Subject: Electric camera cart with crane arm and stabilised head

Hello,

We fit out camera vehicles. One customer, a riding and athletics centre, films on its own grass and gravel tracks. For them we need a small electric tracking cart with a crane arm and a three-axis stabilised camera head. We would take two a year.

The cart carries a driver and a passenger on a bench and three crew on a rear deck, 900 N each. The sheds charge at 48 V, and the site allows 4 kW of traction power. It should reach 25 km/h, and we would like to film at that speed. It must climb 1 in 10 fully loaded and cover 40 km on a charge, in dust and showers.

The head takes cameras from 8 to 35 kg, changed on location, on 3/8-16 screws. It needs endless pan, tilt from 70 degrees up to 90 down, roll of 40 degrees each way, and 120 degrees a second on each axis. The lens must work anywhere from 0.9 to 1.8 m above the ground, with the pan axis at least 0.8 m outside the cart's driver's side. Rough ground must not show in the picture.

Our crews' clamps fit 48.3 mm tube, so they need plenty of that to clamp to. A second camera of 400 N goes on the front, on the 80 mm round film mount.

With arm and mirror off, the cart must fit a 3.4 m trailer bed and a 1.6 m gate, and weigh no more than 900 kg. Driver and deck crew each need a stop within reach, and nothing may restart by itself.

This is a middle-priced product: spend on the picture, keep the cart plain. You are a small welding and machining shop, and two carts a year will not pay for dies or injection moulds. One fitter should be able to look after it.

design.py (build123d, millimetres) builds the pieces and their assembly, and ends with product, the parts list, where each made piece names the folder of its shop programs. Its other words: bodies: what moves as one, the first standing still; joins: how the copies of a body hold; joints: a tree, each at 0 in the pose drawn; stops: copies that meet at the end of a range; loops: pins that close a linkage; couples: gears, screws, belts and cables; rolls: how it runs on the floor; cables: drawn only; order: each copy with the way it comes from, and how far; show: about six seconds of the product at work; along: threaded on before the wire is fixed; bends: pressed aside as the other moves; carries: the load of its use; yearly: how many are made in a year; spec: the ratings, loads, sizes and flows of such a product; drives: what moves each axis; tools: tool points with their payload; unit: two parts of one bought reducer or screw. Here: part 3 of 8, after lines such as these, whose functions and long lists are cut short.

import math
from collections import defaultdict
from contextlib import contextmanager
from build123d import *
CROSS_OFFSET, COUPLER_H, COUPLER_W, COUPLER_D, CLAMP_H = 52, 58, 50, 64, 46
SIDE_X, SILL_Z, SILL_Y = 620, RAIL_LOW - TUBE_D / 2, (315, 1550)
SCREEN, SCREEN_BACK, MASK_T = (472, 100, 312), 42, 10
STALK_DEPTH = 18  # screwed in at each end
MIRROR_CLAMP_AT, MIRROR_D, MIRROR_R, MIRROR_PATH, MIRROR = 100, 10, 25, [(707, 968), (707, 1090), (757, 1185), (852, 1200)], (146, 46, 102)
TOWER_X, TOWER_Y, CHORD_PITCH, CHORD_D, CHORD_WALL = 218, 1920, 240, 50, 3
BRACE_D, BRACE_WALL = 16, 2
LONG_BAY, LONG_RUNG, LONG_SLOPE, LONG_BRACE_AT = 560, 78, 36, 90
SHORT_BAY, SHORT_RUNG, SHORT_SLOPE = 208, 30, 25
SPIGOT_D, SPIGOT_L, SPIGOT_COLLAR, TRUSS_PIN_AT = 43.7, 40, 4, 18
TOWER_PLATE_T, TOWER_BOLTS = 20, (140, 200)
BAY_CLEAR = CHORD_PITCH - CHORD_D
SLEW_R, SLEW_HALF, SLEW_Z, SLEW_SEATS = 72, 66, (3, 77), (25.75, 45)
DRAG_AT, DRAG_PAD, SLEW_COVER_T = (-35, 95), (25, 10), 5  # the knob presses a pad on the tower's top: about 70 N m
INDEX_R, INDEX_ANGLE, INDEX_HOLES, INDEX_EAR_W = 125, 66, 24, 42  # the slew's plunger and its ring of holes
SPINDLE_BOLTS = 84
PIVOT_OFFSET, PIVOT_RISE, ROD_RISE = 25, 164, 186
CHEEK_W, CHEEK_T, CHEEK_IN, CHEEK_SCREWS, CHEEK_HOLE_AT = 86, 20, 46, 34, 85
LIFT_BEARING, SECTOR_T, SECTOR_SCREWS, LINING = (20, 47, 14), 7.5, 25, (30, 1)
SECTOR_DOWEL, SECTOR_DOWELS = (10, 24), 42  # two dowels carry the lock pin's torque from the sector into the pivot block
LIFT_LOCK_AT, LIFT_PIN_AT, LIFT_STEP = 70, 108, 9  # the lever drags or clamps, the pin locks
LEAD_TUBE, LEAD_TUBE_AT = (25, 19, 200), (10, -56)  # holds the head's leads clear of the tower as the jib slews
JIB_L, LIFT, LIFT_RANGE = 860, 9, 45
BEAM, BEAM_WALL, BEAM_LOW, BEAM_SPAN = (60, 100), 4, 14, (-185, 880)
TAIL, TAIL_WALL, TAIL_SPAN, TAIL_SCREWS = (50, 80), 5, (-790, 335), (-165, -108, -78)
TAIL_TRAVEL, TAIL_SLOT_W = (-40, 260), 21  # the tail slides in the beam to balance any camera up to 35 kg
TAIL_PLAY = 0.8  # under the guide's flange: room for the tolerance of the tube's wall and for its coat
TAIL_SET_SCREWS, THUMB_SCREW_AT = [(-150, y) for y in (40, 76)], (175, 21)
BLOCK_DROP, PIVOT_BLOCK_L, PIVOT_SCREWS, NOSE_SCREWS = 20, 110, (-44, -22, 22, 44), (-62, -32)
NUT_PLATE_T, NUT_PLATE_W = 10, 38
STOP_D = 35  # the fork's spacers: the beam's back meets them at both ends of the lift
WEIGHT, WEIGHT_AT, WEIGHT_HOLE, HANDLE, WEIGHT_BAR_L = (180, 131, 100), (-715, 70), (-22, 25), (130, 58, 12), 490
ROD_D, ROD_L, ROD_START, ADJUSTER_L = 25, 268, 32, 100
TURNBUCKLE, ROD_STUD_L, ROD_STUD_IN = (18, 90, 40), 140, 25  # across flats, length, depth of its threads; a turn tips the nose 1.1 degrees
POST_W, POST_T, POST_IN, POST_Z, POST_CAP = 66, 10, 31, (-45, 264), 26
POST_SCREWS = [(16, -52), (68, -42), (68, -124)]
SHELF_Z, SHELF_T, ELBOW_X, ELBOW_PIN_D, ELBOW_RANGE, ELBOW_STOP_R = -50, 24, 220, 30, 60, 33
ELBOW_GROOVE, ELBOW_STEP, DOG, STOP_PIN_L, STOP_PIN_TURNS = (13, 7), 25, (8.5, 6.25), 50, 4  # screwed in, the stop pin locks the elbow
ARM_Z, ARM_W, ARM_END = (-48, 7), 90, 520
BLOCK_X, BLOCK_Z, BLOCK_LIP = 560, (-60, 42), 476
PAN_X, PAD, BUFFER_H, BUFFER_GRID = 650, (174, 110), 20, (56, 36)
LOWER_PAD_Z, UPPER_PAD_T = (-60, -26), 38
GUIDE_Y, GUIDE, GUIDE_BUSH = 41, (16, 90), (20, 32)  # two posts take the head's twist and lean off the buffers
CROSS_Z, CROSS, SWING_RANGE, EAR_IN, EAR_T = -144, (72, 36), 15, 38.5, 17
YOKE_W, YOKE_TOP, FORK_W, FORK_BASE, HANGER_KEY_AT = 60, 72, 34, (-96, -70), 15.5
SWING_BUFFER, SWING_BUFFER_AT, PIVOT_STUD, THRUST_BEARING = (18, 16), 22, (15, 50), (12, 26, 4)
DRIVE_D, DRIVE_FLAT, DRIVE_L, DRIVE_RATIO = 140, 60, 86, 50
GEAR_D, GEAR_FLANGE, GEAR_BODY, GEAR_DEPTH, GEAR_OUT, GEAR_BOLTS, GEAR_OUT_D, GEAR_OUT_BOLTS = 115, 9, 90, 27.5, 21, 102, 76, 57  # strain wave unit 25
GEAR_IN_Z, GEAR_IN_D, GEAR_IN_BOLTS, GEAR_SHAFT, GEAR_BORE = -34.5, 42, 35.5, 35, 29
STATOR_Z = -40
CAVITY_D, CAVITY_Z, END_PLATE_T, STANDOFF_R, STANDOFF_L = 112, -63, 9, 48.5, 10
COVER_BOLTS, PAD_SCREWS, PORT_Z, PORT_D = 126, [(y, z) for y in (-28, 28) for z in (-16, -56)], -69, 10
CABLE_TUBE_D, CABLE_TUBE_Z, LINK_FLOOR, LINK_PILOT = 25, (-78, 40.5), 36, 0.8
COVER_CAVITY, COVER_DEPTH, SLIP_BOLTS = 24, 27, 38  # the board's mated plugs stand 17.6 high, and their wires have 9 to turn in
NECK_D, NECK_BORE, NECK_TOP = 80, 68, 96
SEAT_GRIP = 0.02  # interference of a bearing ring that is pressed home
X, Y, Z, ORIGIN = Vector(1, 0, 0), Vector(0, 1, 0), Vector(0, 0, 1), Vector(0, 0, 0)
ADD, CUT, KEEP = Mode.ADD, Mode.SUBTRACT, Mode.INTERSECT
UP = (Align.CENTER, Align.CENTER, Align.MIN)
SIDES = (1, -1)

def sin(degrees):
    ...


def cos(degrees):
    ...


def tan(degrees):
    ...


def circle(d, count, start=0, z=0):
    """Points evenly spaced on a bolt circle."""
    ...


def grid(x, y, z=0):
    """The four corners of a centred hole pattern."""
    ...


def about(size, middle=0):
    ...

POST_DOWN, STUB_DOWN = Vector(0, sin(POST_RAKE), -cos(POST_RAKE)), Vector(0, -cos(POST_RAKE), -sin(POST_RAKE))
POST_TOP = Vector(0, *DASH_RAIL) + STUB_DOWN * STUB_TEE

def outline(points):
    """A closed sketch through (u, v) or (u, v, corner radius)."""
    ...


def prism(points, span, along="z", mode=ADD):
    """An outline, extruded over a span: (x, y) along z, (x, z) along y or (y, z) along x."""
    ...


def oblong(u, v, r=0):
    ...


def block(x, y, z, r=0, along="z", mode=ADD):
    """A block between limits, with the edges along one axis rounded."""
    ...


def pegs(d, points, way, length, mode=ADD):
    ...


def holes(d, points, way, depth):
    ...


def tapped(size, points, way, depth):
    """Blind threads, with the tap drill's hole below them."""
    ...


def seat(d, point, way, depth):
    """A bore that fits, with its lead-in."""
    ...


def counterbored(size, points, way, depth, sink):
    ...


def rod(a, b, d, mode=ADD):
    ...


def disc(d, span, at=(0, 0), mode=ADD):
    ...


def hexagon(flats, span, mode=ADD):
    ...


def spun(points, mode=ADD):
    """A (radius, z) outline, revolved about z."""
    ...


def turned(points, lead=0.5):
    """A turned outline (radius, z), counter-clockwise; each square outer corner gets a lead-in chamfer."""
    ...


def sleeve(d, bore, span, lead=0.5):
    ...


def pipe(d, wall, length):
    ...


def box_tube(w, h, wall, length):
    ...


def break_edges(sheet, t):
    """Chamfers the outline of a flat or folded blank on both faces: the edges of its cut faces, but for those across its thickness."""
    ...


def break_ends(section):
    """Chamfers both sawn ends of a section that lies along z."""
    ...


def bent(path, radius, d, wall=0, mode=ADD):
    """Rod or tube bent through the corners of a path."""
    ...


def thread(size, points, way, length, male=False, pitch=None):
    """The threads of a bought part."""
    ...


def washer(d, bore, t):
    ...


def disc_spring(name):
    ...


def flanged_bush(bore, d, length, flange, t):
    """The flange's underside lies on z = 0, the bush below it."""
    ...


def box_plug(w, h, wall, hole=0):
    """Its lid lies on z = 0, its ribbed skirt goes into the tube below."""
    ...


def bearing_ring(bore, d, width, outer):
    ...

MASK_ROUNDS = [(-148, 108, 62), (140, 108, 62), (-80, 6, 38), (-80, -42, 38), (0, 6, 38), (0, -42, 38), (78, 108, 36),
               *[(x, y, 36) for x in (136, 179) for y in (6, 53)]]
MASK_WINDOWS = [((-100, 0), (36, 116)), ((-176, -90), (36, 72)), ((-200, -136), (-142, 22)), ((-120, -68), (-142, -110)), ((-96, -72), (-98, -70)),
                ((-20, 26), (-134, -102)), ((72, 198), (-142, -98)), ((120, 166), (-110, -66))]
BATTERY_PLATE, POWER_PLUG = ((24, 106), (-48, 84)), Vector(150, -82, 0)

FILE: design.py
def make_monitor_mask():
    with BuildPart() as mask:
        block(about(SCREEN[0] - 4), about(SCREEN[2] - 4), (0, MASK_T), 3)
        for x, y, d in MASK_ROUNDS:
            disc(d, (0, MASK_T), (x, y), CUT)
        for x, y in MASK_WINDOWS + [tuple((a - 1, b + 1) for a, b in BATTERY_PLATE)]:
            block(x, y, (0, MASK_T), 2, mode=CUT)
    return mask.part


CLAMP_STUD = thread(10, [ORIGIN], -Z, 14, True)


def make_driver_monitor():
    with BuildPart() as monitor:
        block(about(44), (-50, 22), (0, 6), 6)
        prism([(-96, -20, 5), (-60, -30, 5), (-38, 42, 5), (-74, 52, 5)], about(226), "x")
        prism([(-84, 28, 2), (-10, 30, 2), (-8, 50, 2), (-78, 58, 2)], about(236), "x")  # hood
        prism([(-108, -62, 4), (-74, -72, 4), (-60, -24, 4), (-94, -14, 4)], about(86, 20), "x")  # battery
        pegs(12, [(-113, -78, -8), (113 - 14, -78, -8), (-127, -72, 12)], X, 28)
        disc(10, (-14, 0))
    return monitor.part


def make_video_receiver():
    lean = Plane((52, 0, 160), (cos(32), 0, -sin(32)), (sin(32), 0, cos(32)))
    with BuildPart() as receiver:
        spun([(0, -14), (5, -14), (5, 0), (13, 0), (13, 20), (7, 24), (7, 110), (14, 114), (14, 134), (0, 138)])
        rod((0, 0, 126), lean.from_local_coords((0, 0, 6)), 14)
        extrude(lean * outline(oblong(about(72), about(44), 8)), 130, dir=lean.z_dir)
        pegs(11, [lean.from_local_coords((14, 0, 30 + 20 * k)) for k in range(5)], -Y, 30)
    return receiver.part


def make_console():
    with BuildPart() as console:
        prism([(-100, 0, 8), (100, 0, 8), (100, 34, 8), (-100, 52, 12)], about(300), "x")
        disc(14, (30, 92), (70, 10))
        with Locations((70, 10, 96)):
            Sphere(15)
        pegs(22, [(x, -40, 40) for x in (-110, -65, -20)], Z, 24)
    return console.part


MIRROR_BASE = POST_TOP + POST_DOWN * MIRROR_CLAMP_AT + X * (SIDE_X + CLAMP_H)
SWIVEL_SOCKET = Vector(MIRROR_PATH[0][0] - MIRROR_BASE.X, 0, MIRROR_PATH[0][1] + STALK_DEPTH - MIRROR_BASE.Z)


def make_mirror_swivel():
    x, z = SWIVEL_SOCKET.X, SWIVEL_SOCKET.Z
    with BuildPart() as swivel:
        prism([(0, -22, 3), (14, -26, 6), (x + 13, z - 26, 8), (x + 13, z, 3), (x - 13, z, 3), (0, 12, 3)], about(24), "y")
        rod(ORIGIN, X * -14, 10)
        holes(10, [SWIVEL_SOCKET], -Z, 20)
    return swivel.part


STALK_PATH = [(x - MIRROR_PATH[0][0], 0, z - MIRROR_PATH[0][1]) for x, z in MIRROR_PATH]


def make_mirror_stalk():
    with BuildPart() as stalk:
        bent(STALK_PATH, MIRROR_R, MIRROR_D)
    return stalk.part


STALK_WAY = (Vector(STALK_PATH[-1]) - Vector(STALK_PATH[-2])).normalized()


def make_mirror():
    w, depth, h = MIRROR
    with BuildPart() as mirror_head:
        loft([Plane.XZ.offset(y) * outline(oblong(about(w - 2 * inset, w / 2 - 12), about(h - 2 * inset, 4), 24 - inset / 2)) for y, inset in ((-18, 2), (-6, 0), (14, 6), (depth - 18, 22))])
        rod(STALK_WAY * -STALK_DEPTH, STALK_WAY * 12, 22)
        holes(10, [STALK_WAY * -STALK_DEPTH], STALK_WAY, 20)
    return mirror_head.part


# ---------------------------------------------------------------- tower


def chord(length):
    with BuildPart() as tube:
        pipe(CHORD_D, CHORD_WALL, length)
        break_ends(tube)
        holes(8, [(-CHORD_D / 2, 0, z) for z in (TRUSS_PIN_AT, length - TRUSS_PIN_AT)], X, CHORD_D)
    return tube.part


def make_long_chord():
    return chord(LONG_BAY)


def make_short_chord():
    return chord(SHORT_BAY)


def lacing(slope):
    """A brace between two chords, mitred at both ends to its slope."""
    half, shift = BAY_CLEAR / 2 / cos(slope), BRACE_D * tan(slope)
    with BuildPart() as tube:
        disc(BRACE_D, about(2 * half + 2 * BRACE_D))
        disc(BRACE_D - 2 * BRACE_WALL, about(2 * half + 2 * BRACE_D), mode=CUT)
        prism([(-BRACE_D, -half - shift), (BRACE_D, -half + shift), (BRACE_D, half + shift), (-BRACE_D, half - shift)], about(2 * BRACE_D), "y", KEEP)
    return tube.part


def make_rung():
    return lacing(0)


def make_long_diagonal():
    return lacing(LONG_SLOPE)


def make_short_diagonal():
    return lacing(SHORT_SLOPE)


def make_truss_spigot():
    r, c = SPIGOT_D / 2, SPIGOT_COLLAR / 2
    with BuildPart() as spigot:
        turned([(0, -c - SPIGOT_L), (r, -c - SPIGOT_L), (r, -c), (CHORD_D / 2, -c), (CHORD_D / 2, c), (r, c), (r, c + SPIGOT_L), (0, c + SPIGOT_L)], 1)
        holes(8, [(-r, 0, s * (c + TRUSS_PIN_AT)) for s in SIDES], X, SPIGOT_D)
    return spigot.part


def make_half_spigot():
    with BuildPart() as spigot:
        sleeve(SPIGOT_D, 0, (0, SPIGOT_L), 1)
        holes(10, [ORIGIN], Z, SPIGOT_L)
        holes(8, [(-SPIGOT_D / 2, 0, TRUSS_PIN_AT)], X, SPIGOT_D)
    return spigot.part


PIN_D = 8  # nominal diameter: that of the drilled hole
PIN_L = 50  # length
PIN_WALL = 1.5  # wall thickness
PIN_CHAMFER = 1.8  # length of the tapered ends
PIN_SLOT = 0.96  # slot width, fitted


def make_truss_pin():
    with BuildPart() as pin:
        with Locations((0, 0, -PIN_L / 2)):
            Cylinder(PIN_D / 2, PIN_L)
            chamfer(pin.edges().filter_by(GeomType.CIRCLE), PIN_CHAMFER, 0.5 * PIN_WALL)
            Cylinder(PIN_D / 2 - PIN_WALL, PIN_L, mode=Mode.SUBTRACT)
        with Locations((0, -PIN_D / 2, -PIN_L / 2)):
            Box(PIN_SLOT, PIN_D, PIN_L, mode=Mode.SUBTRACT)
    return pin.part


CHORDS = grid(CHORD_PITCH / 2, CHORD_PITCH / 2)


def make_tower_base():
    with BuildPart() as plate:
        block(about(2 * TOWER_BOLTS[0] + 50), about(2 * TOWER_BOLTS[1] + 50), (0, TOWER_PLATE_T), 25)
        counterbored(10, CHORDS, Z, TOWER_PLATE_T, 11)
        holes(13, grid(*TOWER_BOLTS), Z, TOWER_PLATE_T)
        holes(60, [ORIGIN], Z, TOWER_PLATE_T)
    return plate.part


def make_tower_top():
    with BuildPart() as plate:
        block(about(CHORD_PITCH + CHORD_D), about(CHORD_PITCH + CHORD_D), (-TOWER_PLATE_T, 0), CHORD_D / 2)
        counterbored(10, CHORDS, -Z, TOWER_PLATE_T, 11)
        holes(10, circle(SPINDLE_BOLTS, 4, 45), -Z, TOWER_PLATE_T)
        holes(50, [ORIGIN], -Z, TOWER_PLATE_T)
        holes(12.1, circle(2 * INDEX_R, INDEX_HOLES, INDEX_ANGLE), -Z, TOWER_PLATE_T)
    return plate.part


# ---------------------------------------------------------------- jib

TAPER_BEARING = "taper roller bearing 30208, 40 x 80 x 19.75"
TAPER_BORE = 40  # bore
TAPER_OD = 80  # outside diameter
TAPER_T = 19.75  # width in all, back to back
TAPER_B = 18  # width of the inner ring
TAPER_CW = 16  # width of the outer ring
TAPER_RI = 1.5  # inner ring: corner radius at the back, smallest
TAPER_RO = 1.5  # outer ring: corner radius at the back, smallest
TAPER_ROLLER = 9.4  # roller diameter, middle
TAPER_N = 17  # rollers
TAPER_ANGLE = 13.856  # outer raceway from the axis
TAPER_LEAN = 11.992  # roller axis from the shaft's axis
TAPER_APEX = -131.026  # height where the cones meet
TAPER_S = 144.387  # from there to the roller's middle


def make_slew_cup():
    slope = math.tan(math.radians(TAPER_ANGLE))
    with BuildPart() as ring:
        Cylinder(TAPER_OD / 2, TAPER_CW, align=(Align.CENTER, Align.CENTER, Align.MIN))
        fillet(ring.edges().filter_by(GeomType.CIRCLE).sort_by(Axis.Z)[0], TAPER_RO)
        Cone(0.04 - TAPER_APEX * slope, 0.04 + (TAPER_CW - TAPER_APEX) * slope, TAPER_CW, align=(Align.CENTER, Align.CENTER, Align.MIN), mode=Mode.SUBTRACT)
    return ring.part


def make_slew_cone():
    half = math.radians(TAPER_ANGLE - TAPER_LEAN)  # the roller's own taper
    slope = math.tan(math.radians(TAPER_LEAN) - half)
    long = 0.68 * TAPER_B
    low, high = TAPER_T - 0.87 * TAPER_B, TAPER_T - 0.19 * TAPER_B  # the raceway lies between two ribs
    r_low, r_high = (low - TAPER_APEX) * slope + 0.05, (high - TAPER_APEX) * slope + 0.05
    cage = (TAPER_BORE + TAPER_OD) / 4 + 0.2 * TAPER_ROLLER
    flare = 0.41 * TAPER_B * math.tan(math.radians(TAPER_LEAN))
    with BuildPart() as ring:
        with Locations((0, 0, (low + high) / 2)):
            Cone(cage - flare, cage + flare, 0.82 * TAPER_B)
            Cone(cage - flare - 0.12 * TAPER_ROLLER, cage + flare - 0.12 * TAPER_ROLLER, 0.82 * TAPER_B, mode=Mode.SUBTRACT)
        with Locations(*[Rot(0, 0, 360 * k / TAPER_N) * Pos(0, 0, TAPER_APEX) * Rot(0, TAPER_LEAN, 0) * Pos(0, 0, TAPER_S) for k in range(TAPER_N)]):
            Cone((TAPER_S - long / 2) * math.tan(half), (TAPER_S + long / 2) * math.tan(half), long)
        with BuildSketch(Plane.XZ):
            Polygon((TAPER_BORE / 2, TAPER_T - TAPER_B), (r_low + 0.12 * TAPER_ROLLER, TAPER_T - TAPER_B), (r_low + 0.12 * TAPER_ROLLER, low), (r_low, low), (r_high, high),
                    (r_high + 0.35 * TAPER_ROLLER, high), (r_high + 0.35 * TAPER_ROLLER, TAPER_T), (TAPER_BORE / 2, TAPER_T), align=None)
        revolve(axis=Axis.Z)
        fillet(ring.edges().filter_by(GeomType.CIRCLE).group_by(Axis.Z)[-1].sort_by(SortBy.RADIUS)[0], TAPER_RI)
    return ring.part


SLEW_NUT_Z = SLEW_SEATS[1] + TAPER_T
SLEW_RING_Z = SLEW_Z[1] + SLEW_COVER_T - DRIVE_L - COVER_DEPTH  # a slip ring like the pan drive's hangs in the spindle


def make_slew_spindle():
    low, shoulder, journal = -TOWER_PLATE_T, SLEW_SEATS[0] - TAPER_T, (TAPER_BORE + SEAT_GRIP) / 2
    with BuildPart() as spindle:
        turned([(10, low - 12), (55, low - 12), (55, low), (24.98, low), (24.98, shoulder), (journal, shoulder), (journal, SLEW_NUT_Z - 4), (17.5, SLEW_NUT_Z - 4), (17.5, SLEW_NUT_Z + 12), (13, SLEW_NUT_Z + 12),
                (13, SLEW_RING_Z - CABLE_TUBE_Z[0]), (10, SLEW_RING_Z - CABLE_TUBE_Z[0])], 0.8)
        holes(11, circle(SPINDLE_BOLTS, 4, 45, low), -Z, 12)
    return spindle.part


def make_slew_nut():
    with BuildPart() as nut:
        sleeve(50, 35, (0, 11))
        with PolarLocations(25, 4):
            Box(5, 6, 11, align=UP, mode=CUT)
    return nut.part


INDEX_PLUNGER = "index plunger M20x1.5, pin 12, travel 12, with rest position"
INDEX_PIN, INDEX_TRAVEL, INDEX_THREAD, INDEX_HEX, INDEX_KNOB = 12, 12, 33, 10, (33, 32)
INDEX_AT = Vector(INDEX_R * cos(INDEX_ANGLE), INDEX_R * sin(INDEX_ANGLE), INDEX_THREAD + 0.5)


def make_index_body():
    with BuildPart() as body:
        spun([(0, -INDEX_THREAD), (9.1, -INDEX_THREAD), (10, 0.9 - INDEX_THREAD), (10, 0), (0, 0)])
        hexagon(22, (0, INDEX_HEX))
        disc(INDEX_PIN + 0.06, (-INDEX_THREAD, INDEX_HEX), mode=CUT)
    return body.part


def make_index_pin():
    tip, low, r, high = -INDEX_THREAD - INDEX_TRAVEL, INDEX_HEX + 0.3, INDEX_KNOB[0] / 2, INDEX_KNOB[1]
    with BuildPart() as pin:
        spun([(0, tip), (INDEX_PIN / 2 - 1, tip), (INDEX_PIN / 2, tip + 1), (INDEX_PIN / 2, low), (10, low), (10, low + 12, 8), (r, low + 18, 3), (r, low + high - 5, 5), (0, low + high)])
    return pin.part


SLEW_COVER_SCREWS = [(s * 47, 0, SLEW_Z[1]) for s in SIDES]


def make_slew_cover():  # carries the slip ring, and keeps rain and dust from the bearings
    with BuildPart() as cover:
        block(about(108), about(2 * CHEEK_IN - 2), (SLEW_Z[1], SLEW_Z[1] + SLEW_COVER_T), 20)
        holes(4.5, SLEW_COVER_SCREWS, Z, SLEW_COVER_T)
        holes(25.6, [Z * SLEW_Z[1]], Z, SLEW_COVER_T)
        holes(3, circle(SLIP_BOLTS, 3, -90, SLEW_Z[1]), Z, SLEW_COVER_T)
    return cover.part


CHEEK_FEET = [(PIVOT_OFFSET + t * CHEEK_SCREWS, s * (CHEEK_IN + CHEEK_T / 2), SLEW_Z[0]) for s in SIDES for t in SIDES]


def make_slew_housing():
    low, high = SLEW_Z
    with BuildPart() as housing:
        prism([(-SLEW_R, -SLEW_HALF, 62), (SLEW_R, -SLEW_HALF, 6), (SLEW_R, SLEW_HALF), (-SLEW_R, SLEW_HALF, 62)], SLEW_Z)
        ear, tip = SLEW_R - INDEX_EAR_W, INDEX_AT.Y + INDEX_EAR_W / 2
        prism([(-SLEW_R, 0), (SLEW_R, 0), (SLEW_R, tip, 20), (ear - 4, tip, 20), (ear - 24, DRAG_AT[1] + 23, 20), (-SLEW_R, DRAG_AT[1] + 23, 44)], (low, INDEX_AT.Z))
        holes(20, [INDEX_AT], -Z, INDEX_THREAD)
        tapped(4, SLEW_COVER_SCREWS, -Z, 10)
        disc(68, SLEW_Z, mode=CUT)
        seat(TAPER_OD - SEAT_GRIP, Z * low, Z, SLEW_SEATS[0] - low)
        seat(TAPER_OD - SEAT_GRIP, Z * high, -Z, high - SLEW_SEATS[1])
        counterbored(8, CHEEK_FEET, Z, high - low, 20)
        holes(10, [(*DRAG_AT, low)], Z, INDEX_AT.Z - low)
        holes(DRAG_PAD[0] + 1, [(*DRAG_AT, low)], Z, DRAG_PAD[1] - 1)
    return housing.part


def cheek():
    """The lift axis is at the origin, the outer face on top."""
    foot, half = SLEW_Z[1] - PIVOT_RISE, CHEEK_W / 2
    prism([(-half, foot), (half, foot), (half, ROD_RISE + 22, half - 1), (-half, ROD_RISE + 22, half - 1)], (0, CHEEK_T))
    disc(LIFT_BEARING[1] - 6, (0, CHEEK_T), mode=CUT)
    seat(LIFT_BEARING[1] - SEAT_GRIP, Z * CHEEK_T, -Z, LIFT_BEARING[2])
    holes(12.2, [(0, ROD_RISE)], Z, CHEEK_T)
    tapped(8, [(s * CHEEK_SCREWS, foot, CHEEK_T / 2) for s in SIDES], Y, 20)


def make_fork_cheek():
    with BuildPart() as plate:
        cheek()
        holes(12.5, [(0, CHEEK_HOLE_AT)], Z, CHEEK_T)  # for the arm switch
    return plate.part

def make_lock_cheek():  # the far one, with the lift's lever and pin
    with BuildPart() as plate:
        cheek()
        holes(10.5, [(0, LIFT_LOCK_AT)], Z, CHEEK_T)
        holes(20, [(0, LIFT_PIN_AT)], Z, CHEEK_T)
        seat(LEAD_TUBE[0] - 1, (*LEAD_TUBE_AT, CHEEK_T), -Z, CHEEK_T)
    return plate.part


def make_lead_tube():
    (d, bore, length), spigot = LEAD_TUBE, (LEAD_TUBE[0] - 1 + 0.04) / 2
    with BuildPart() as tube:
        turned([(bore / 2, 0), (spigot, 0), (spigot, CHEEK_T), (d / 2, CHEEK_T), (d / 2, length), (bore / 2, length)])
    return tube.part


def make_arm_switch():
    """Clamped in the near cheek, whose inner face is z = 0; the fitted beam's side presses the plunger."""
    tip, end = BEAM[0] / 2 - CHEEK_IN, CHEEK_T + 38
    with BuildPart() as switch:
        spun([(0, tip), (2, tip), (3, tip + 1), (3, -8), (5.4, -8), (6, -7.4), (6, CHEEK_T), (10, CHEEK_T), (10, end), (0, end)])
    return switch.part


def make_switch_nut():
    with BuildPart() as nut:
        hexagon(17, (0, 4))
        disc(12, (0, 4), mode=CUT)
    return nut.part


def make_drag_lining():
    return washer(LINING[0], 10.5, LINING[1])


def make_drag_pad():
    with BuildPart() as pad:
        disc(DRAG_PAD[0], (0, DRAG_PAD[1]))
    return pad.part


SECTOR_FACE = CHEEK_IN - LINING[1]
SECTOR_SCREW_AT, SECTOR_DOWEL_AT = ([(s * x, (BEAM_LOW - BLOCK_DROP) / 2) for s in SIDES] for x in (SECTOR_SCREWS, SECTOR_DOWELS))


def make_brake_sector():
    """On the pivot block's far side: the lift lever draws its fan against the lining, and the pin drops into its holes. Its face lies on z = 0."""
    boss, rim, spread, high = PIVOT_BLOCK_L / 2, LIFT_PIN_AT + 14, LIFT_RANGE + 16, SECTOR_FACE - BEAM[0] / 2
    corner = lambda s: (s * rim * sin(spread), rim * cos(spread))
    with BuildPart() as sector:
        with BuildSketch() as fan:
            with BuildLine():
                Polyline(corner(-1), (-boss, -BLOCK_DROP), (boss, -BLOCK_DROP), corner(1))
                ThreePointArc(corner(1), (0, rim), corner(-1))
            make_face()
            fillet(fan.vertices().group_by(Axis.Y)[-1], 6)
            SlotArc(CenterArc((0, 0), LIFT_LOCK_AT, 83 - LIFT_RANGE, 2 * LIFT_RANGE + 14, mode=Mode.PRIVATE), 13, mode=CUT)
        extrude(amount=SECTOR_T)
        block(about(2 * boss), about(2 * BLOCK_DROP), (SECTOR_T, high), 4)
        disc(28, (0, high), mode=CUT)
        counterbored(8, SECTOR_SCREW_AT, Z, high, 9)
        for p in SECTOR_DOWEL_AT:
            seat(SECTOR_DOWEL[0] + 0.02, (*p, high), -Z, high)
        holes(INDEX_PIN + 0.1, [(LIFT_PIN_AT * sin(a), LIFT_PIN_AT * cos(a)) for a in range(-LIFT_RANGE, LIFT_RANGE + 1, LIFT_STEP)], Z, SECTOR_T)
    return sector.part


def make_sector_nut():  # its tongue rides in the fan's slot
    with BuildPart() as nut:
        block(about(18), about(18), (0, 7))
        block(about(18), about(11.7), (-7, 0))
        disc(10, (-7, 7), mode=CUT)
    return nut.part


LEVER_WASHER_T = 4


def make_lever_washer():
    return washer(28, 10.5, LEVER_WASHER_T)


def make_lever_spring():  # with the lever eased, a pair keeps up to 100 N m of drag on the lift
    return disc_spring("Lever spring")


def make_lift_bearing_inner():
    return bearing_ring(*LIFT_BEARING, False)


def make_lift_bearing_outer():
    return bearing_ring(*LIFT_BEARING, True)


CHEEK_OUT = CHEEK_IN + CHEEK_T


def make_lift_axle():
    with BuildPart() as axle:
        sleeve(19.99, 0, about(2 * CHEEK_OUT - 1), 0.8)
        for s in SIDES:
            tapped(10, [Z * s * (CHEEK_OUT - 0.5)], Z * -s, 22)
    return axle.part


def make_axle_spacer():
    with BuildPart() as spacer:
        sleeve(26, 20.2, (0, CHEEK_OUT - LIFT_BEARING[2] - BEAM[0] / 2))
    return spacer.part


def make_axle_disc():
    with BuildPart() as cap:
        turned([(5.5, 0), (13, 0), (13, 1.5), (35, 1.5), (35, 8), (5.5, 8)])
    return cap.part


def make_drag_knob():  # steadies the slew while its pin is out
    with BuildPart() as knob:
        spun([(0, -50), (4.2, -50), (5, -49), (5, 0), (9, 0), (9, 17), (25, 21), (25, 34, 5), (0, 34)])
        holes(14, circle(56, 7, z=17), Z, 17)
    return knob.part


def make_pivot_block():
    """x along the beam, y up, z along the axle."""
    with BuildPart() as saddle:
        prism([(-PIVOT_BLOCK_L / 2, -BLOCK_DROP, 4), (PIVOT_BLOCK_L / 2, -BLOCK_DROP, 4), (PIVOT_BLOCK_L / 2, BEAM_LOW), (-PIVOT_BLOCK_L / 2, BEAM_LOW)], about(BEAM[0]))
        seat(20, Z * BEAM[0] / 2, -Z, BEAM[0])
        counterbored(8, [(x, -BLOCK_DROP, 0) for x in PIVOT_SCREWS], Y, BLOCK_DROP + BEAM_LOW, 9)
        tapped(8, [(*p, -BEAM[0] / 2) for p in SECTOR_SCREW_AT], Z, 16)
        for p in SECTOR_DOWEL_AT:
            seat(SECTOR_DOWEL[0] - SEAT_GRIP, (*p, -BEAM[0] / 2), Z, SECTOR_DOWEL[1] / 2)
    return saddle.part


def make_nose_block():
    with BuildPart() as saddle:
        prism([(NOSE_SCREWS[0] - 14, -BLOCK_DROP + 8, 4), (-20, -BLOCK_DROP, 30), (BLOCK_DROP, -BLOCK_DROP, BLOCK_DROP - 0.5), (BLOCK_DROP, BEAM_LOW), (NOSE_SCREWS[0] - 14, BEAM_LOW)], about(BEAM[0] - 0.2))
        disc(17.98, about(BEAM[0]), mode=CUT)
        counterbored(10, [(x, -BLOCK_DROP, 0) for x in NOSE_SCREWS], Y, BLOCK_DROP + BEAM_LOW, 15)
    return saddle.part


def make_nose_nut_plate():
    with BuildPart() as plate:
        block((NOSE_SCREWS[0] - 30, NOSE_SCREWS[1] + 30), about(46), (0, 12), 4)
        holes(10, [(x, 0) for x in NOSE_SCREWS], Z, 12)
    return plate.part


TAIL_SLOT = (TAIL_SCREWS[0] - 4 + TAIL_TRAVEL[0], PIVOT_BLOCK_L / 2 + TAIL_TRAVEL[1])


def make_tail_nut_plate():  # three screws draw it down and clamp the tail to the beam
    with BuildPart() as plate:
        block((TAIL_SCREWS[0] - 15, TAIL_SCREWS[-1] + 15), about(NUT_PLATE_W), (0, NUT_PLATE_T), 4)
        holes(8, [(x, 0) for x in TAIL_SCREWS], Z, NUT_PLATE_T)
    return plate.part


def make_tail_guide():
    """The pivot block's screws draw its stem onto the beam's floor; the tail's slot runs along it and stops on it."""
    stem, w = TAIL_WALL + TAIL_PLAY, TAIL_SLOT_W - 0.4
    with BuildPart() as guide:
        block(about(PIVOT_BLOCK_L), about(w), (0, stem), w / 2 - 0.05)
        block(about(PIVOT_BLOCK_L), about(NUT_PLATE_W), (stem, stem + NUT_PLATE_T), 4)
        holes(8, [(x, 0) for x in PIVOT_SCREWS], Z, stem + NUT_PLATE_T)
    return guide.part


def make_beam_plug():
    return box_plug(*BEAM, BEAM_WALL)


def make_tail_plug():
    return box_plug(*TAIL, TAIL_WALL)


def make_jib_beam():
    """z along the beam from its rear end, y up."""
    with BuildPart() as beam:
        box_tube(*BEAM, BEAM_WALL, BEAM_SPAN[1] - BEAM_SPAN[0])
        break_ends(beam)
        holes(9, [(0, -BEAM[1] / 2, x - BEAM_SPAN[0]) for x in PIVOT_SCREWS + TAIL_SCREWS], Y, BEAM_WALL)
        holes(11, [(0, -BEAM[1] / 2, JIB_L + x - BEAM_SPAN[0]) for x in NOSE_SCREWS], Y, BEAM_WALL)
        holes(6, [(-THUMB_SCREW_AT[1], BEAM[1] / 2, THUMB_SCREW_AT[0] - BEAM_SPAN[0])], -Y, BEAM_WALL)
        for s in SIDES:
            holes(6, [(s * BEAM[0] / 2, y - BEAM_LOW - BEAM[1] / 2, x - BEAM_SPAN[0]) for x, y in TAIL_SET_SCREWS], X * -s, BEAM_WALL)
    return beam.part


TAIL_MID = BEAM_LOW + BEAM_WALL + TAIL[1] / 2


def make_jib_tail():
    with BuildPart() as tail:
        box_tube(*TAIL, TAIL_WALL, TAIL_SPAN[1] - TAIL_SPAN[0])
        block(about(TAIL_SLOT_W), (-TAIL[1] / 2, TAIL_WALL - TAIL[1] / 2), [x - TAIL_SPAN[0] for x in TAIL_SLOT], TAIL_SLOT_W / 2 - 0.1, "y", CUT)
        holes(20.5, [(-TAIL[0] / 2, WEIGHT_AT[1] - TAIL_MID, WEIGHT_AT[0] - TAIL_SPAN[0])], X, TAIL[0])
    return tail.part


def make_counterweight():
    w, h, t = WEIGHT
    with BuildPart() as weight:
        prism([(-w / 2 + 14, -h / 2, 14), (w / 2 - 14, -h / 2, 14), (w / 2, h / 2, 12), (-w / 2, h / 2, 12)], (0, t))
        break_edges(weight, t)
        holes(21, [WEIGHT_HOLE], Z, t)
    return weight.part


HANDLE_PATH = [(-HANDLE[0] / 2, 0, 0), (-HANDLE[0] / 2, HANDLE[1], 0), (HANDLE[0] / 2, HANDLE[1], 0), (HANDLE[0] / 2, 0, 0)]


def make_weight_handle():
    with BuildPart() as handle:
        bent(HANDLE_PATH, 32, HANDLE[2])
    return handle.part


def make_weight_collar():
    with BuildPart() as nut:
        turned([(10, 0), (22, 0), (22, 12), (17, 12), (17, 36), (10, 36)], 0.8)
        holes(6.5, [(0, 22, 6)], -Y, 7)  # for a pin spanner
        holes(6, [(0, -22, 6)], Y, 14)  # a set screw locks it
    return nut.part


def make_levelling_bar():
    with BuildPart() as bar:
        spun([(0, 0), (9, 0), (ROD_D / 2, 8), (ROD_D / 2, ROD_L - 8), (9, ROD_L), (0, ROD_L)])
        tapped(12, [ORIGIN], Z, 30)
        tapped(12, [Z * ROD_L], -Z, 30)
    return bar.part


def make_rod_adjuster():
    """Its cheeks straddle the beam, so that its lever keeps the turnbuckle from turning; eased, it slides aside for the spanner."""
    with BuildPart() as saddle:
        block(about(ADJUSTER_L), about(BEAM[0] + 16), (-82, 18), 4)
        block(about(ADJUSTER_L), about(BEAM[0] + 2), (-82, -14), mode=CUT)
        block(about(64), about(BEAM[0] + 16), about(17), 8.4, "y", CUT)
        holes(21, [(-ADJUSTER_L / 2, 0, 0)], X, ADJUSTER_L)
        holes(6, [(0, 0, 18)], -Z, 18)
    return saddle.part


def make_turnbuckle():
    flats, length, _ = TURNBUCKLE
    with BuildPart() as body:
        hexagon(flats, about(length))
        disc(12, about(length), mode=CUT)
    return body.part


def left_hand(threads):
    return [{**t, "left": True} for t in threads]


# Clamping levers: length, thread, stud, hub, collar, seat, hub's height, tip's height, lift that frees the teeth
ROD_LEVER, ROD_LEVER_SIZES = "adjustable clamping lever M6 x 16, lever 45 mm, zinc", (45, 6, 16, 14, 10, 4, 20, 30, 3.5)
LIFT_LEVER, LIFT_LEVER_SIZES = "adjustable clamping lever M10 x 40, lever 92 mm, zinc", (92, 10, 40, 25, 18.5, 9, 36, 54, 4.5)
SLIDE_LEVER, SLIDE_LEVER_SIZES = "adjustable clamping lever M6 x 40 with brass tip, lever 45 mm, zinc", (45, 6, 40, 14, 10, 4, 20, 30, 3.5)


def lever_insert(sizes):
    _, d, stud, hub, collar, seat_h, hub_h, _, _ = sizes
    with BuildPart() as insert:
        spun([(0, -stud), (0.4 * d, -stud), (d / 2, 0.1 * d - stud), (d / 2, 0), (collar / 2 - 0.5, 0), (collar / 2, 0.5), (collar / 2, seat_h), (0, seat_h)])
        disc(0.62 * hub, (seat_h, seat_h + 0.3 * hub_h))  # toothed part, inside the hub
        disc(0.24 * hub, (seat_h, 0.95 * hub_h))  # screw that holds the lever
        disc(0.46 * hub, (0.88 * hub_h, 0.98 * hub_h))
        block(about(0.5 * hub), about(0.07 * hub), (0.93 * hub_h, hub_h), mode=CUT)  # screwdriver slot
    return insert.part


def lever_arm(sizes):
    length, _, _, hub, _, seat_h, hub_h, tip_h, lift = sizes
    with BuildPart() as lever:
        for x, z, w, h in [(0, 0.7 * hub_h, 0.62, 0.5), (0.3 * length, 0.86 * hub_h, 0.54, 0.42), (0.65 * length, tip_h - 0.42 * hub, 0.64, 0.44), (length, tip_h - 0.2 * hub, 0.68, 0.4)]:
            with BuildSketch(Plane((x, 0, z), x_dir=Y, z_dir=X)):
                Ellipse(w * hub / 2, h * hub / 2)
        loft()
        fillet(lever.edges().group_by(Axis.X)[-1], 0.1 * hub)
        with Locations(Z * seat_h):
            Cone(hub / 2, 0.44 * hub, hub_h - seat_h, align=UP)
        fillet(lever.edges().filter_by(GeomType.CIRCLE).group_by(Axis.Z)[-1], 0.08 * hub)
        disc(0.62 * hub + 0.2, (seat_h, seat_h + 0.3 * hub_h + 0.3), mode=CUT)
        disc(0.24 * hub + 0.2, (0, hub_h), mode=CUT)
        disc(0.46 * hub + 0.3, (0.88 * hub_h - lift - 2.5, 2 * hub_h), mode=CUT)  # room for the lift, the pressed spring and the screw's head
    return lever.part


def make_rod_lever_insert():
    return lever_insert(ROD_LEVER_SIZES)


def make_rod_lever():
    return lever_arm(ROD_LEVER_SIZES)


def make_lift_lever_insert():
    return lever_insert(LIFT_LEVER_SIZES)


def make_lift_lever():
    return lever_arm(LIFT_LEVER_SIZES)


def make_slide_lever_insert():
    return lever_insert(SLIDE_LEVER_SIZES)


def make_slide_lever():
    return lever_arm(SLIDE_LEVER_SIZES)


def pin_spacer(d, inside):
    """Stout, so that the rod's bolt isn't bent; its nose bears on the ball alone."""
    with BuildPart() as spacer:
        turned([(6.1, 0), (7.7, 0), (d / 2, d / 2 - 7.7), (d / 2, inside - 8), (6.1, inside - 8)])
    return spacer.part


def make_fork_spacer():
    return pin_spacer(STOP_D, CHEEK_IN)


def make_post_spacer():
    return pin_spacer(30, POST_IN)


CAP_SCREWS = [(s * 18, POST_Z[1] - POST_CAP / 2) for s in SIDES]


def make_post_plate():
    half, (low, top) = POST_W / 2, POST_Z
    with BuildPart() as plate:
        prism([(-half, low, 4), (-6, low, 5), (18, -97, 6), (52, -97, 9), (52, -140, 6), (84, -140, 6), (84, -26, 4), (half, -26, 12), (half, top, 12), (-half, top, 12)], (0, POST_T))
        break_edges(plate, POST_T)
        holes(16, [ORIGIN], Z, POST_T)
        holes(12.2, [(0, ROD_RISE)], Z, POST_T)
        holes(10.5, POST_SCREWS, Z, POST_T)
        holes(6.6, CAP_SCREWS, Z, POST_T)
    return plate.part


def make_post_cap():
    half = POST_W / 2
    with BuildPart() as cap:
        prism([(-half, POST_Z[1] - POST_CAP), (half, POST_Z[1] - POST_CAP), (half, POST_Z[1], 12), (-half, POST_Z[1], 12)], about(2 * POST_IN))
        for s in SIDES:
            tapped(6, [(*p, s * POST_IN) for p in CAP_SCREWS], Z * -s, 14)
    return cap.part


def make_nose_bush():
    return flanged_bush(16, 18, 17, 24, 1)


POST_OUT = POST_IN + POST_T


def make_nose_pin():
    with BuildPart() as pin:
        turned([(0, -POST_OUT - 22), (6, -POST_OUT - 22), (6, 3 - POST_OUT), (7.98, 3 - POST_OUT), (7.98, POST_OUT), (12, POST_OUT), (12, POST_OUT + 5), (0, POST_OUT + 5)], 0.8)
    return pin.part


# ---------------------------------------------------------------- isolator: x and z from the jib's nose pin

ELBOW_STOP = (ELBOW_X - ELBOW_STOP_R, 0)
ELBOW_TOP = ARM_Z[1] + 2.2  # the cap is screwed onto the pin, clear of the bush


def make_nose_bracket():
    under, end = SHELF_Z - SHELF_T, ELBOW_X + POST_IN
    with BuildPart() as bracket:
        prism([(2, -36), (2, -60), (20, -95), (52, -95, 9), (52, -140, 6), (84, -140, 6), (84, under, 9), (end, under), (end, SHELF_Z), (84, SHELF_Z, 9), (84, -26, 4), (58, -26, 4), (52, -36, 9)][::-1], about(2 * POST_IN), "y")
        prism([(0, -POST_IN), (end, -POST_IN, POST_IN - 1), (end, POST_IN, POST_IN - 1), (0, POST_IN)], (-150, 0), mode=KEEP)
        seat(ELBOW_PIN_D, (ELBOW_X, 0, under), Z, SHELF_T)
        holes(12, [(*ELBOW_STOP, SHELF_Z)], -Z, SHELF_T)
        for s in SIDES:
            tapped(10, [(x, s * POST_IN, z) for x, z in POST_SCREWS], Y * -s, 20)
    return bracket.part


def make_stop_pin():
    """A set screw whose dog stands on z = 0: in one of the arm's holes it locks the elbow, backed off it ends the swing."""
    (d, dog), foot = DOG, DOG[1] - STOP_PIN_L
    with BuildPart() as screw:
        spun([(0, foot), (5.4, foot), (6, foot + 0.6), (6, -0.6), (5.4, 0), (d / 2, 0), (d / 2, dog - 0.5), (d / 2 - 0.5, dog), (0, dog)])
        hexagon(6, (foot, foot + 8), CUT)
    return screw.part


def make_elbow_pin():
    under, top, r = SHELF_Z - SHELF_T, ELBOW_TOP, ELBOW_PIN_D / 2
    with BuildPart() as pin:
        turned([(0, under - 5), (r + 6, under - 5), (r + 6, under), (r + 0.02, under), (r + 0.02, SHELF_Z - 1), (r - 0.025, SHELF_Z - 0.5), (r - 0.025, top), (0, top)], 0.8)
        tapped(12, [Z * top], -Z, 26)
    return pin.part


def make_elbow_bush():
    return flanged_bush(ELBOW_PIN_D, 34, 26, 42, 2)


def make_elbow_cap():
    with BuildPart() as cap:
        turned([(6.5, 0), (28, 0), (28, 12), (14, 16), (6.5, 16)], 0.8)
    return cap.part


LIP_SCREWS, END_SCREWS = [((BLOCK_LIP + ARM_END) / 2, s * 26) for s in SIDES], [(s * 28, -44) for s in SIDES]
FOOT_SCREWS = [(s * 12, -16) for s in SIDES]


def make_isolator_arm():
    half, low = ARM_W / 2, ARM_Z[0]
    with BuildPart() as arm:
        prism([(ELBOW_X - half, -half, half - 1), (ARM_END, -half), (ARM_END, half), (ELBOW_X - half, half, half - 1)], ARM_Z)
        block((ELBOW_X + 40, BLOCK_LIP - 6), about(ARM_W - 14), (low, ARM_Z[1] - 7), 12, mode=CUT)
        for z, way in zip(ARM_Z, (Z, -Z)):
            seat(34, (ELBOW_X, 0, z), way, ARM_Z[1] - low - 1)
        play = math.degrees((ELBOW_GROOVE[0] - DOG[0]) / 2 / ELBOW_STOP_R)
        with BuildSketch(Plane.XY.offset(low)):  # the stop pin's groove
            SlotArc(CenterArc((ELBOW_X, 0), ELBOW_STOP_R, 180 - ELBOW_RANGE + play, 2 * (ELBOW_RANGE - play), mode=Mode.PRIVATE), ELBOW_GROOVE[0])
        extrude(amount=ELBOW_GROOVE[1], mode=CUT)
        holes(DOG[0] + 0.1, [(ELBOW_X - ELBOW_STOP_R * cos(k * ELBOW_STEP), ELBOW_STOP_R * sin(k * ELBOW_STEP), low + ELBOW_GROOVE[1]) for k in range(-2, 3)], Z, 6.5)
        tapped(8, [(*p, ARM_Z[1]) for p in LIP_SCREWS], -Z, 18)
        tapped(8, [(ARM_END, *p) for p in FOOT_SCREWS], -X, 18)
    return arm.part


def make_isolator_block():
    with BuildPart() as knee:
        prism([(ARM_END, BLOCK_Z[0], 3), (BLOCK_X, BLOCK_Z[0]), (BLOCK_X, BLOCK_Z[1], 6), (BLOCK_LIP, BLOCK_Z[1], 14), (BLOCK_LIP, ARM_Z[1]), (ARM_END, ARM_Z[1])], about(ARM_W), "y")
        counterbored(8, [(*p, BLOCK_Z[1]) for p in LIP_SCREWS], -Z, BLOCK_Z[1] - ARM_Z[1], 10)
        counterbored(8, [(BLOCK_X, *p) for p in FOOT_SCREWS], -X, BLOCK_X - ARM_END, 10)
        counterbored(8, [(ARM_END, *p) for p in END_SCREWS], X, BLOCK_X - ARM_END, 10)
    return knee.part


def make_lower_pad():
    low, high = LOWER_PAD_Z
    with BuildPart() as pad:
        block((BLOCK_X - PAN_X, PAD[0] / 2), about(PAD[1]), LOWER_PAD_Z, 5)
        disc(48, LOWER_PAD_Z, mode=CUT)
        for s in SIDES:
            seat(GUIDE[0] - 0.02, (0, s * GUIDE_Y, high), -Z, high - low)
        counterbored(6, grid(*BUFFER_GRID, low), Z, high - low, high - low - 11)
        tapped(8, [(BLOCK_X - PAN_X, *p) for p in END_SCREWS], X, 18)
    return pad.part


UPPER_PAD_Z = (LOWER_PAD_Z[1] + BUFFER_H, LOWER_PAD_Z[1] + BUFFER_H + UPPER_PAD_T)


def make_upper_pad():
    with BuildPart() as pad:
        block(about(PAD[0]), about(PAD[1]), UPPER_PAD_Z, 5)
        counterbored(6, grid(*BUFFER_GRID, UPPER_PAD_Z[1]), -Z, UPPER_PAD_T, UPPER_PAD_T - 11)
        counterbored(16, [Z * UPPER_PAD_Z[1]], -Z, UPPER_PAD_T, 17)
        holes(6.02, [(HANGER_KEY_AT, 0, UPPER_PAD_Z[0])], Z, 11)
        holes(10, [(PAD[0] / 2, 0, sum(UPPER_PAD_Z) / 2)], -X, 22)
        for s in SIDES:
            seat(GUIDE_BUSH[0] - 0.02, (0, s * GUIDE_Y, UPPER_PAD_Z[0]), Z, UPPER_PAD_T)
    return pad.part


def make_guide_bush():
    with BuildPart() as bush:
        sleeve(GUIDE_BUSH[0], GUIDE[0] + 0.06, (0, GUIDE_BUSH[1]), 0.4)
    return bush.part


def make_buffer():
    with BuildPart() as buffer:
        disc(25, (0, BUFFER_H))
        holes(6, [ORIGIN], Z, 6)
        holes(6, [Z * BUFFER_H], -Z, 6)
    return buffer.part


HANGER_Z = (CROSS_Z + YOKE_TOP, UPPER_PAD_Z[0])


def make_hanger_sleeve():  # a dowel at each end carries the pan drive's torque
    with BuildPart() as spacer:
        sleeve(44, 17, HANGER_Z)
        for z, way in zip(HANGER_Z, (Z, -Z)):
            holes(5.98, [(HANGER_KEY_AT, 0, z)], way, 10)
    return spacer.part


EAR_OUT = EAR_IN + EAR_T


def swing_stop(width):
    """How far from the centre a flat of this width stands, if the cross meets its edges at the ends of the swing."""
    return round((CROSS[1] / 2 + width / 2 * sin(SWING_RANGE)) / cos(SWING_RANGE) + 0.01, 2)


def make_upper_yoke():
    """The universal joint's centre is the origin."""
    half = YOKE_W / 2
    with BuildPart() as yoke:
        prism([(-half, -26, 25), (half, -26, 25), (half, YOKE_TOP), (-half, YOKE_TOP)], about(2 * EAR_OUT), "y")
        block(about(YOKE_W), about(2 * EAR_IN), (-30, swing_stop(YOKE_W)), mode=CUT)
        holes(12.03, [Y * -EAR_OUT], Y, 2 * EAR_OUT)
        tapped(16, [Z * YOKE_TOP], -Z, 26)
        holes(6.02, [(HANGER_KEY_AT, 0, YOKE_TOP)], -Z, 11)
    return yoke.part


SPRUNG_PIVOTS, PLAIN_PIVOTS = (Y, -X), (-Y, X)
SWING_BUFFERS = [(way * SWING_BUFFER_AT + out * (CROSS[1] / 2), out) for way, out in ((X, Z), (-X, Z), (Y, -Z), (-Y, -Z))]


def make_joint_cross():
    with BuildPart() as cross:
        block(about(CROSS[0]), about(CROSS[0]), about(CROSS[1]), 20)
        for size, ways in ((12, SPRUNG_PIVOTS), (10, PLAIN_PIVOTS)):
            for way in ways:
                tapped(size, [way * CROSS[0] / 2], -way, 21)
        for point, out in SWING_BUFFERS:
            holes(SWING_BUFFER[0], [point], -out, SWING_BUFFER[1] / 2)
    return cross.part


def make_swing_buffer():  # squeezed by a quarter at the end of the swing
    with BuildPart() as buffer:
        disc(SWING_BUFFER[0], about(SWING_BUFFER[1]))
    return buffer.part


FORK_SPIGOT, NECK_SCREW_AT = 22, 11


def make_lower_fork():
    low, high = FORK_BASE
    with BuildPart() as fork:
        prism([(-FORK_W / 2, high - 12), (FORK_W / 2, high - 12), (FORK_W / 2, FORK_W / 2, FORK_W / 2 - 1), (-FORK_W / 2, FORK_W / 2, FORK_W / 2 - 1)], about(2 * EAR_OUT), "x")
        rib, root = -swing_stop(YOKE_W), high - 12  # a rib between the ears meets the buffers
        prism([(-EAR_IN, 30), (-EAR_IN, high, 9), (-10, high, 9), (-10, rib), (10, rib), (10, high, 9), (EAR_IN, high, 9), (EAR_IN, 30)], about(FORK_W), "y", CUT)
        prism([(-24, root - 1), (24, root - 1), (24, root), (10, root, 9), (10, rib), (-10, rib), (-10, root, 9), (-24, root)], about(YOKE_W), "y")
        disc(NECK_D, (low, high - 12))
        disc(NECK_BORE - 0.06, (low - FORK_SPIGOT, low))
        holes(12.03, [X * -EAR_OUT], X, 2 * EAR_OUT)
        for x, y, z in circle(NECK_BORE, 4, 45, low - NECK_SCREW_AT):
            tapped(6, [(x, y, z)], (-x, -y, 0), 13)
    return fork.part


def make_shoulder_screw():
    with BuildPart() as screw:
        spun([(0, -16), (4.2, -16), (5, -15), (5, -3), (3.95, -3), (3.95, 0), (5.99, 0), (5.99, 20), (9, 20), (9, 28), (0, 28)])
        hexagon(6, (23, 28), CUT)
    return screw.part


def make_friction_washer():
    return washer(24, 13, 2.5)


def make_friction_lining():
    return washer(32, 12.2, EAR_IN - CROSS[0] / 2)


def make_pivot_stud():
    with BuildPart() as stud:
        sleeve(11.98, 0, (-PIVOT_STUD[0], PIVOT_STUD[1]), 0.6)
    return stud.part


def make_thrust_bearing():
    return washer(THRUST_BEARING[1], THRUST_BEARING[0] + 0.1, THRUST_BEARING[2])


def make_pivot_spring():  # a pair presses the ear onto its lining with 5.9 kN: 24 N m of damping, set by the nut
    return disc_spring("Pivot spring")


# ---------------------------------------------------------------- head drive, the same for pan, roll and tilt

REDUCER = "strain wave reducer, hollow unit 25, 50 to 1, 39 N m, output bearing for 258 N m, bore 29"
TORQUE_MOTOR = "frameless torque motor 85 x 13, bore 51, 1.4 N m, Hall sensors"
ROTOR_BEARING = "thin section bearing 50 x 65 x 7, radial, clearance C3, 6.1 kN"
ENCODER = "magnetic encoder ring 44 x 24 and reader, absolute 18 bit, 5 V"
SLIP_RING = "slip ring capsule 25 mm, 2 x 30 A, 6 x 2 A and one video way"
STANDOFFS = circle(2 * STANDOFF_R, 4, 45, CAVITY_Z)
PADS = [(s * DRIVE_FLAT, y, z) for s in SIDES for y, z in PAD_SCREWS]


def make_drive_housing():
    r, seat = DRIVE_D / 2, TORQUER_OD / 2 + 0.03
    with BuildPart() as housing:
        turned([(CAVITY_D / 2, -DRIVE_L), (r, -DRIVE_L), (r, 0), (GEAR_BODY / 2 + 0.02, 0), (GEAR_BODY / 2 + 0.02, -GEAR_DEPTH - 2), (seat - 1.5, -GEAR_DEPTH - 2), (seat - 1.5, STATOR_Z),
                (seat, STATOR_Z), (seat, CAVITY_Z), (CAVITY_D / 2, CAVITY_Z)])  # inside
        block(about(2 * DRIVE_FLAT), about(DRIVE_D + 2), (-DRIVE_L, 0), mode=KEEP)
        tapped(4, circle(GEAR_BOLTS, 12), -Z, 9)
        tapped(4, STANDOFFS, Z, 8)
        tapped(4, circle(COVER_BOLTS, 4, 45, -DRIVE_L), Z, 10)
        for s in SIDES:
            tapped(6, [p for p in PADS if p[0] * s > 0], X * -s, 11)
            holes(PORT_D, [(s * DRIVE_FLAT, 0, PORT_Z)], X * -s, 10)
    return housing.part


def make_reducer():
    with BuildPart() as case:
        turned([(GEAR_SHAFT / 2 + 0.45, -GEAR_DEPTH), (GEAR_BODY / 2, -GEAR_DEPTH), (GEAR_BODY / 2, 0), (GEAR_D / 2, 0), (GEAR_D / 2, GEAR_FLANGE), (GEAR_BODY / 2, GEAR_FLANGE),
                (GEAR_BODY / 2, GEAR_OUT - 1), (GEAR_OUT_D / 2 + 0.45, GEAR_OUT - 1), (GEAR_OUT_D / 2 + 0.45, 2), (GEAR_SHAFT / 2 + 0.45, 2)])
        holes(4.5, circle(GEAR_BOLTS, 12), Z, GEAR_FLANGE)
    return case.part


def make_reducer_output():  # on its own crossed roller bearing
    with BuildPart() as output:
        sleeve(GEAR_OUT_D, GEAR_SHAFT + 0.9, (2.3, GEAR_OUT), 0.2)
        holes(4, circle(GEAR_OUT_BOLTS, 12, z=GEAR_OUT), -Z, 6)
    return output.part


def make_reducer_input():
    with BuildPart() as shaft:
        turned([(GEAR_BORE / 2, GEAR_IN_Z), (GEAR_IN_D / 2, GEAR_IN_Z), (GEAR_IN_D / 2, -GEAR_DEPTH - 0.4), (GEAR_SHAFT / 2, -GEAR_DEPTH - 0.4), (GEAR_SHAFT / 2, GEAR_OUT + 1), (GEAR_BORE / 2, GEAR_OUT + 1)], 0.3)
        holes(3, circle(GEAR_IN_BOLTS, 6, z=GEAR_IN_Z), Z, 4.5)
    return shaft.part


TORQUER_OD = 85  # stator's outer diameter
TORQUER_STACK = 13  # length of the lamination stack
TORQUER_LEN = 24.0  # stator's length over both end windings
TORQUER_GAP_D = 63  # stator's inner diameter
TORQUER_GAP = 0.6  # air gap between rotor and stator
TORQUER_BORE = 51  # rotor's bore
TORQUER_RIM = 2.2  # bare rim on the stack's end faces, outside the windings
TORQUER_SLOTS = 18  # stator slots
TORQUER_POLES = 20  # rotor poles
TORQUER_HALL = 3  # Hall sensors, hung from a board over the upper windings down to the rotor's magnets; 0 if none
TORQUER_BOARD = 2.5  # height that the sensor board adds at +z
TORQUER_WIRE = 2  # phase lead's outer diameter


def make_stator():
    with BuildPart() as stack:
        with Locations((0, 0, TORQUER_STACK / 2)):
            Cylinder(TORQUER_OD / 2, TORQUER_STACK)
            Cylinder(TORQUER_GAP_D / 2, TORQUER_STACK, mode=Mode.SUBTRACT)
        with Locations((0, 0, TORQUER_STACK / 2)):
            with PolarLocations(TORQUER_GAP_D / 2, TORQUER_SLOTS):
                Box(2.4, 1.2, TORQUER_STACK, mode=Mode.SUBTRACT)  # slot mouths between the teeth
    return stack.part


def make_windings():
    tall = (TORQUER_LEN - TORQUER_STACK) / 2
    outer, inner = TORQUER_OD / 2 - TORQUER_RIM, TORQUER_GAP_D / 2 + 1.3
    with BuildPart() as windings:
        for z in (-tall / 2, TORQUER_STACK + tall / 2):
            with Locations((0, 0, z)):
                Cylinder(outer, tall)
                Cylinder(inner, tall, mode=Mode.SUBTRACT)
        ends = windings.edges().filter_by(GeomType.CIRCLE).group_by(Axis.Z)
        chamfer(ends[0] + ends[-1], tall * 0.3)
        for z in (-tall, TORQUER_STACK + tall):
            with Locations((0, 0, z)):
                with PolarLocations((outer + inner) / 2, TORQUER_SLOTS):
                    Box(outer - inner + 2, 0.5 + TORQUER_OD / 150, tall * 1.5, mode=Mode.SUBTRACT)  # between the coils
    return windings.part


def make_rotor():
    outer = TORQUER_GAP_D / 2 - TORQUER_GAP
    with BuildPart() as rotor:
        with Locations((0, 0, TORQUER_STACK / 2)):
            Cylinder(outer, TORQUER_STACK + 4)  # the magnets stand 2 mm out at each end
            Cylinder(TORQUER_BORE / 2, TORQUER_STACK + 4, mode=Mode.SUBTRACT)
            with PolarLocations(outer, TORQUER_POLES):
                Box((outer - TORQUER_BORE / 2) * 1.1, 0.5, TORQUER_STACK + 4, mode=Mode.SUBTRACT)  # between the magnets
    return rotor.part


def make_motor_leads():
    top = (TORQUER_LEN + TORQUER_STACK) / 2
    mid = (TORQUER_OD / 2 - TORQUER_RIM + TORQUER_GAP_D / 2 + 1.3) / 2
    with BuildPart() as leads:
        for k in (-1, 0, 1):  # three phases; the first 15 mm of about 300
            with Locations(Location((0, 0, 0), (0, 0, 180 + (k + 0.5) * 360 / TORQUER_SLOTS)) * Location((mid, 0, top + 7.5))):
                Cylinder(TORQUER_WIRE / 2, 15)
        if TORQUER_HALL:
            with BuildPart(mode=Mode.ADD):
                with Locations((0, 0, top + 0.6)):
                    Cylinder(mid + 2, 1.2)
                    Cylinder(TORQUER_GAP_D / 2 + 0.4, 1.2, mode=Mode.SUBTRACT)
                    Box(TORQUER_OD, TORQUER_OD, 9, align=(Align.MAX, Align.CENTER, Align.CENTER), mode=Mode.SUBTRACT)
                for k in (-1, 0, 1):  # the sensors reach down beside the magnets' ends, 120 electrical degrees apart
                    with Locations(Location((0, 0, 0), (0, 0, k * 240 / TORQUER_POLES)) * Location((TORQUER_GAP_D / 2 + 0.65, 0, TORQUER_STACK + 0.2))):
                        Box(1, 2.8, top + 0.8 - TORQUER_STACK, align=(Align.CENTER, Align.CENTER, Align.MIN))
                for k in (-2, -1, 0, 1, 2):
                    with Locations((mid, k * 1.4, top + TORQUER_BOARD / 2)):
                        Box(1.2, 1.2, TORQUER_BOARD)  # pads of the five thin sensor leads
    return leads.part


HUB_FLOOR = GEAR_IN_Z - 4
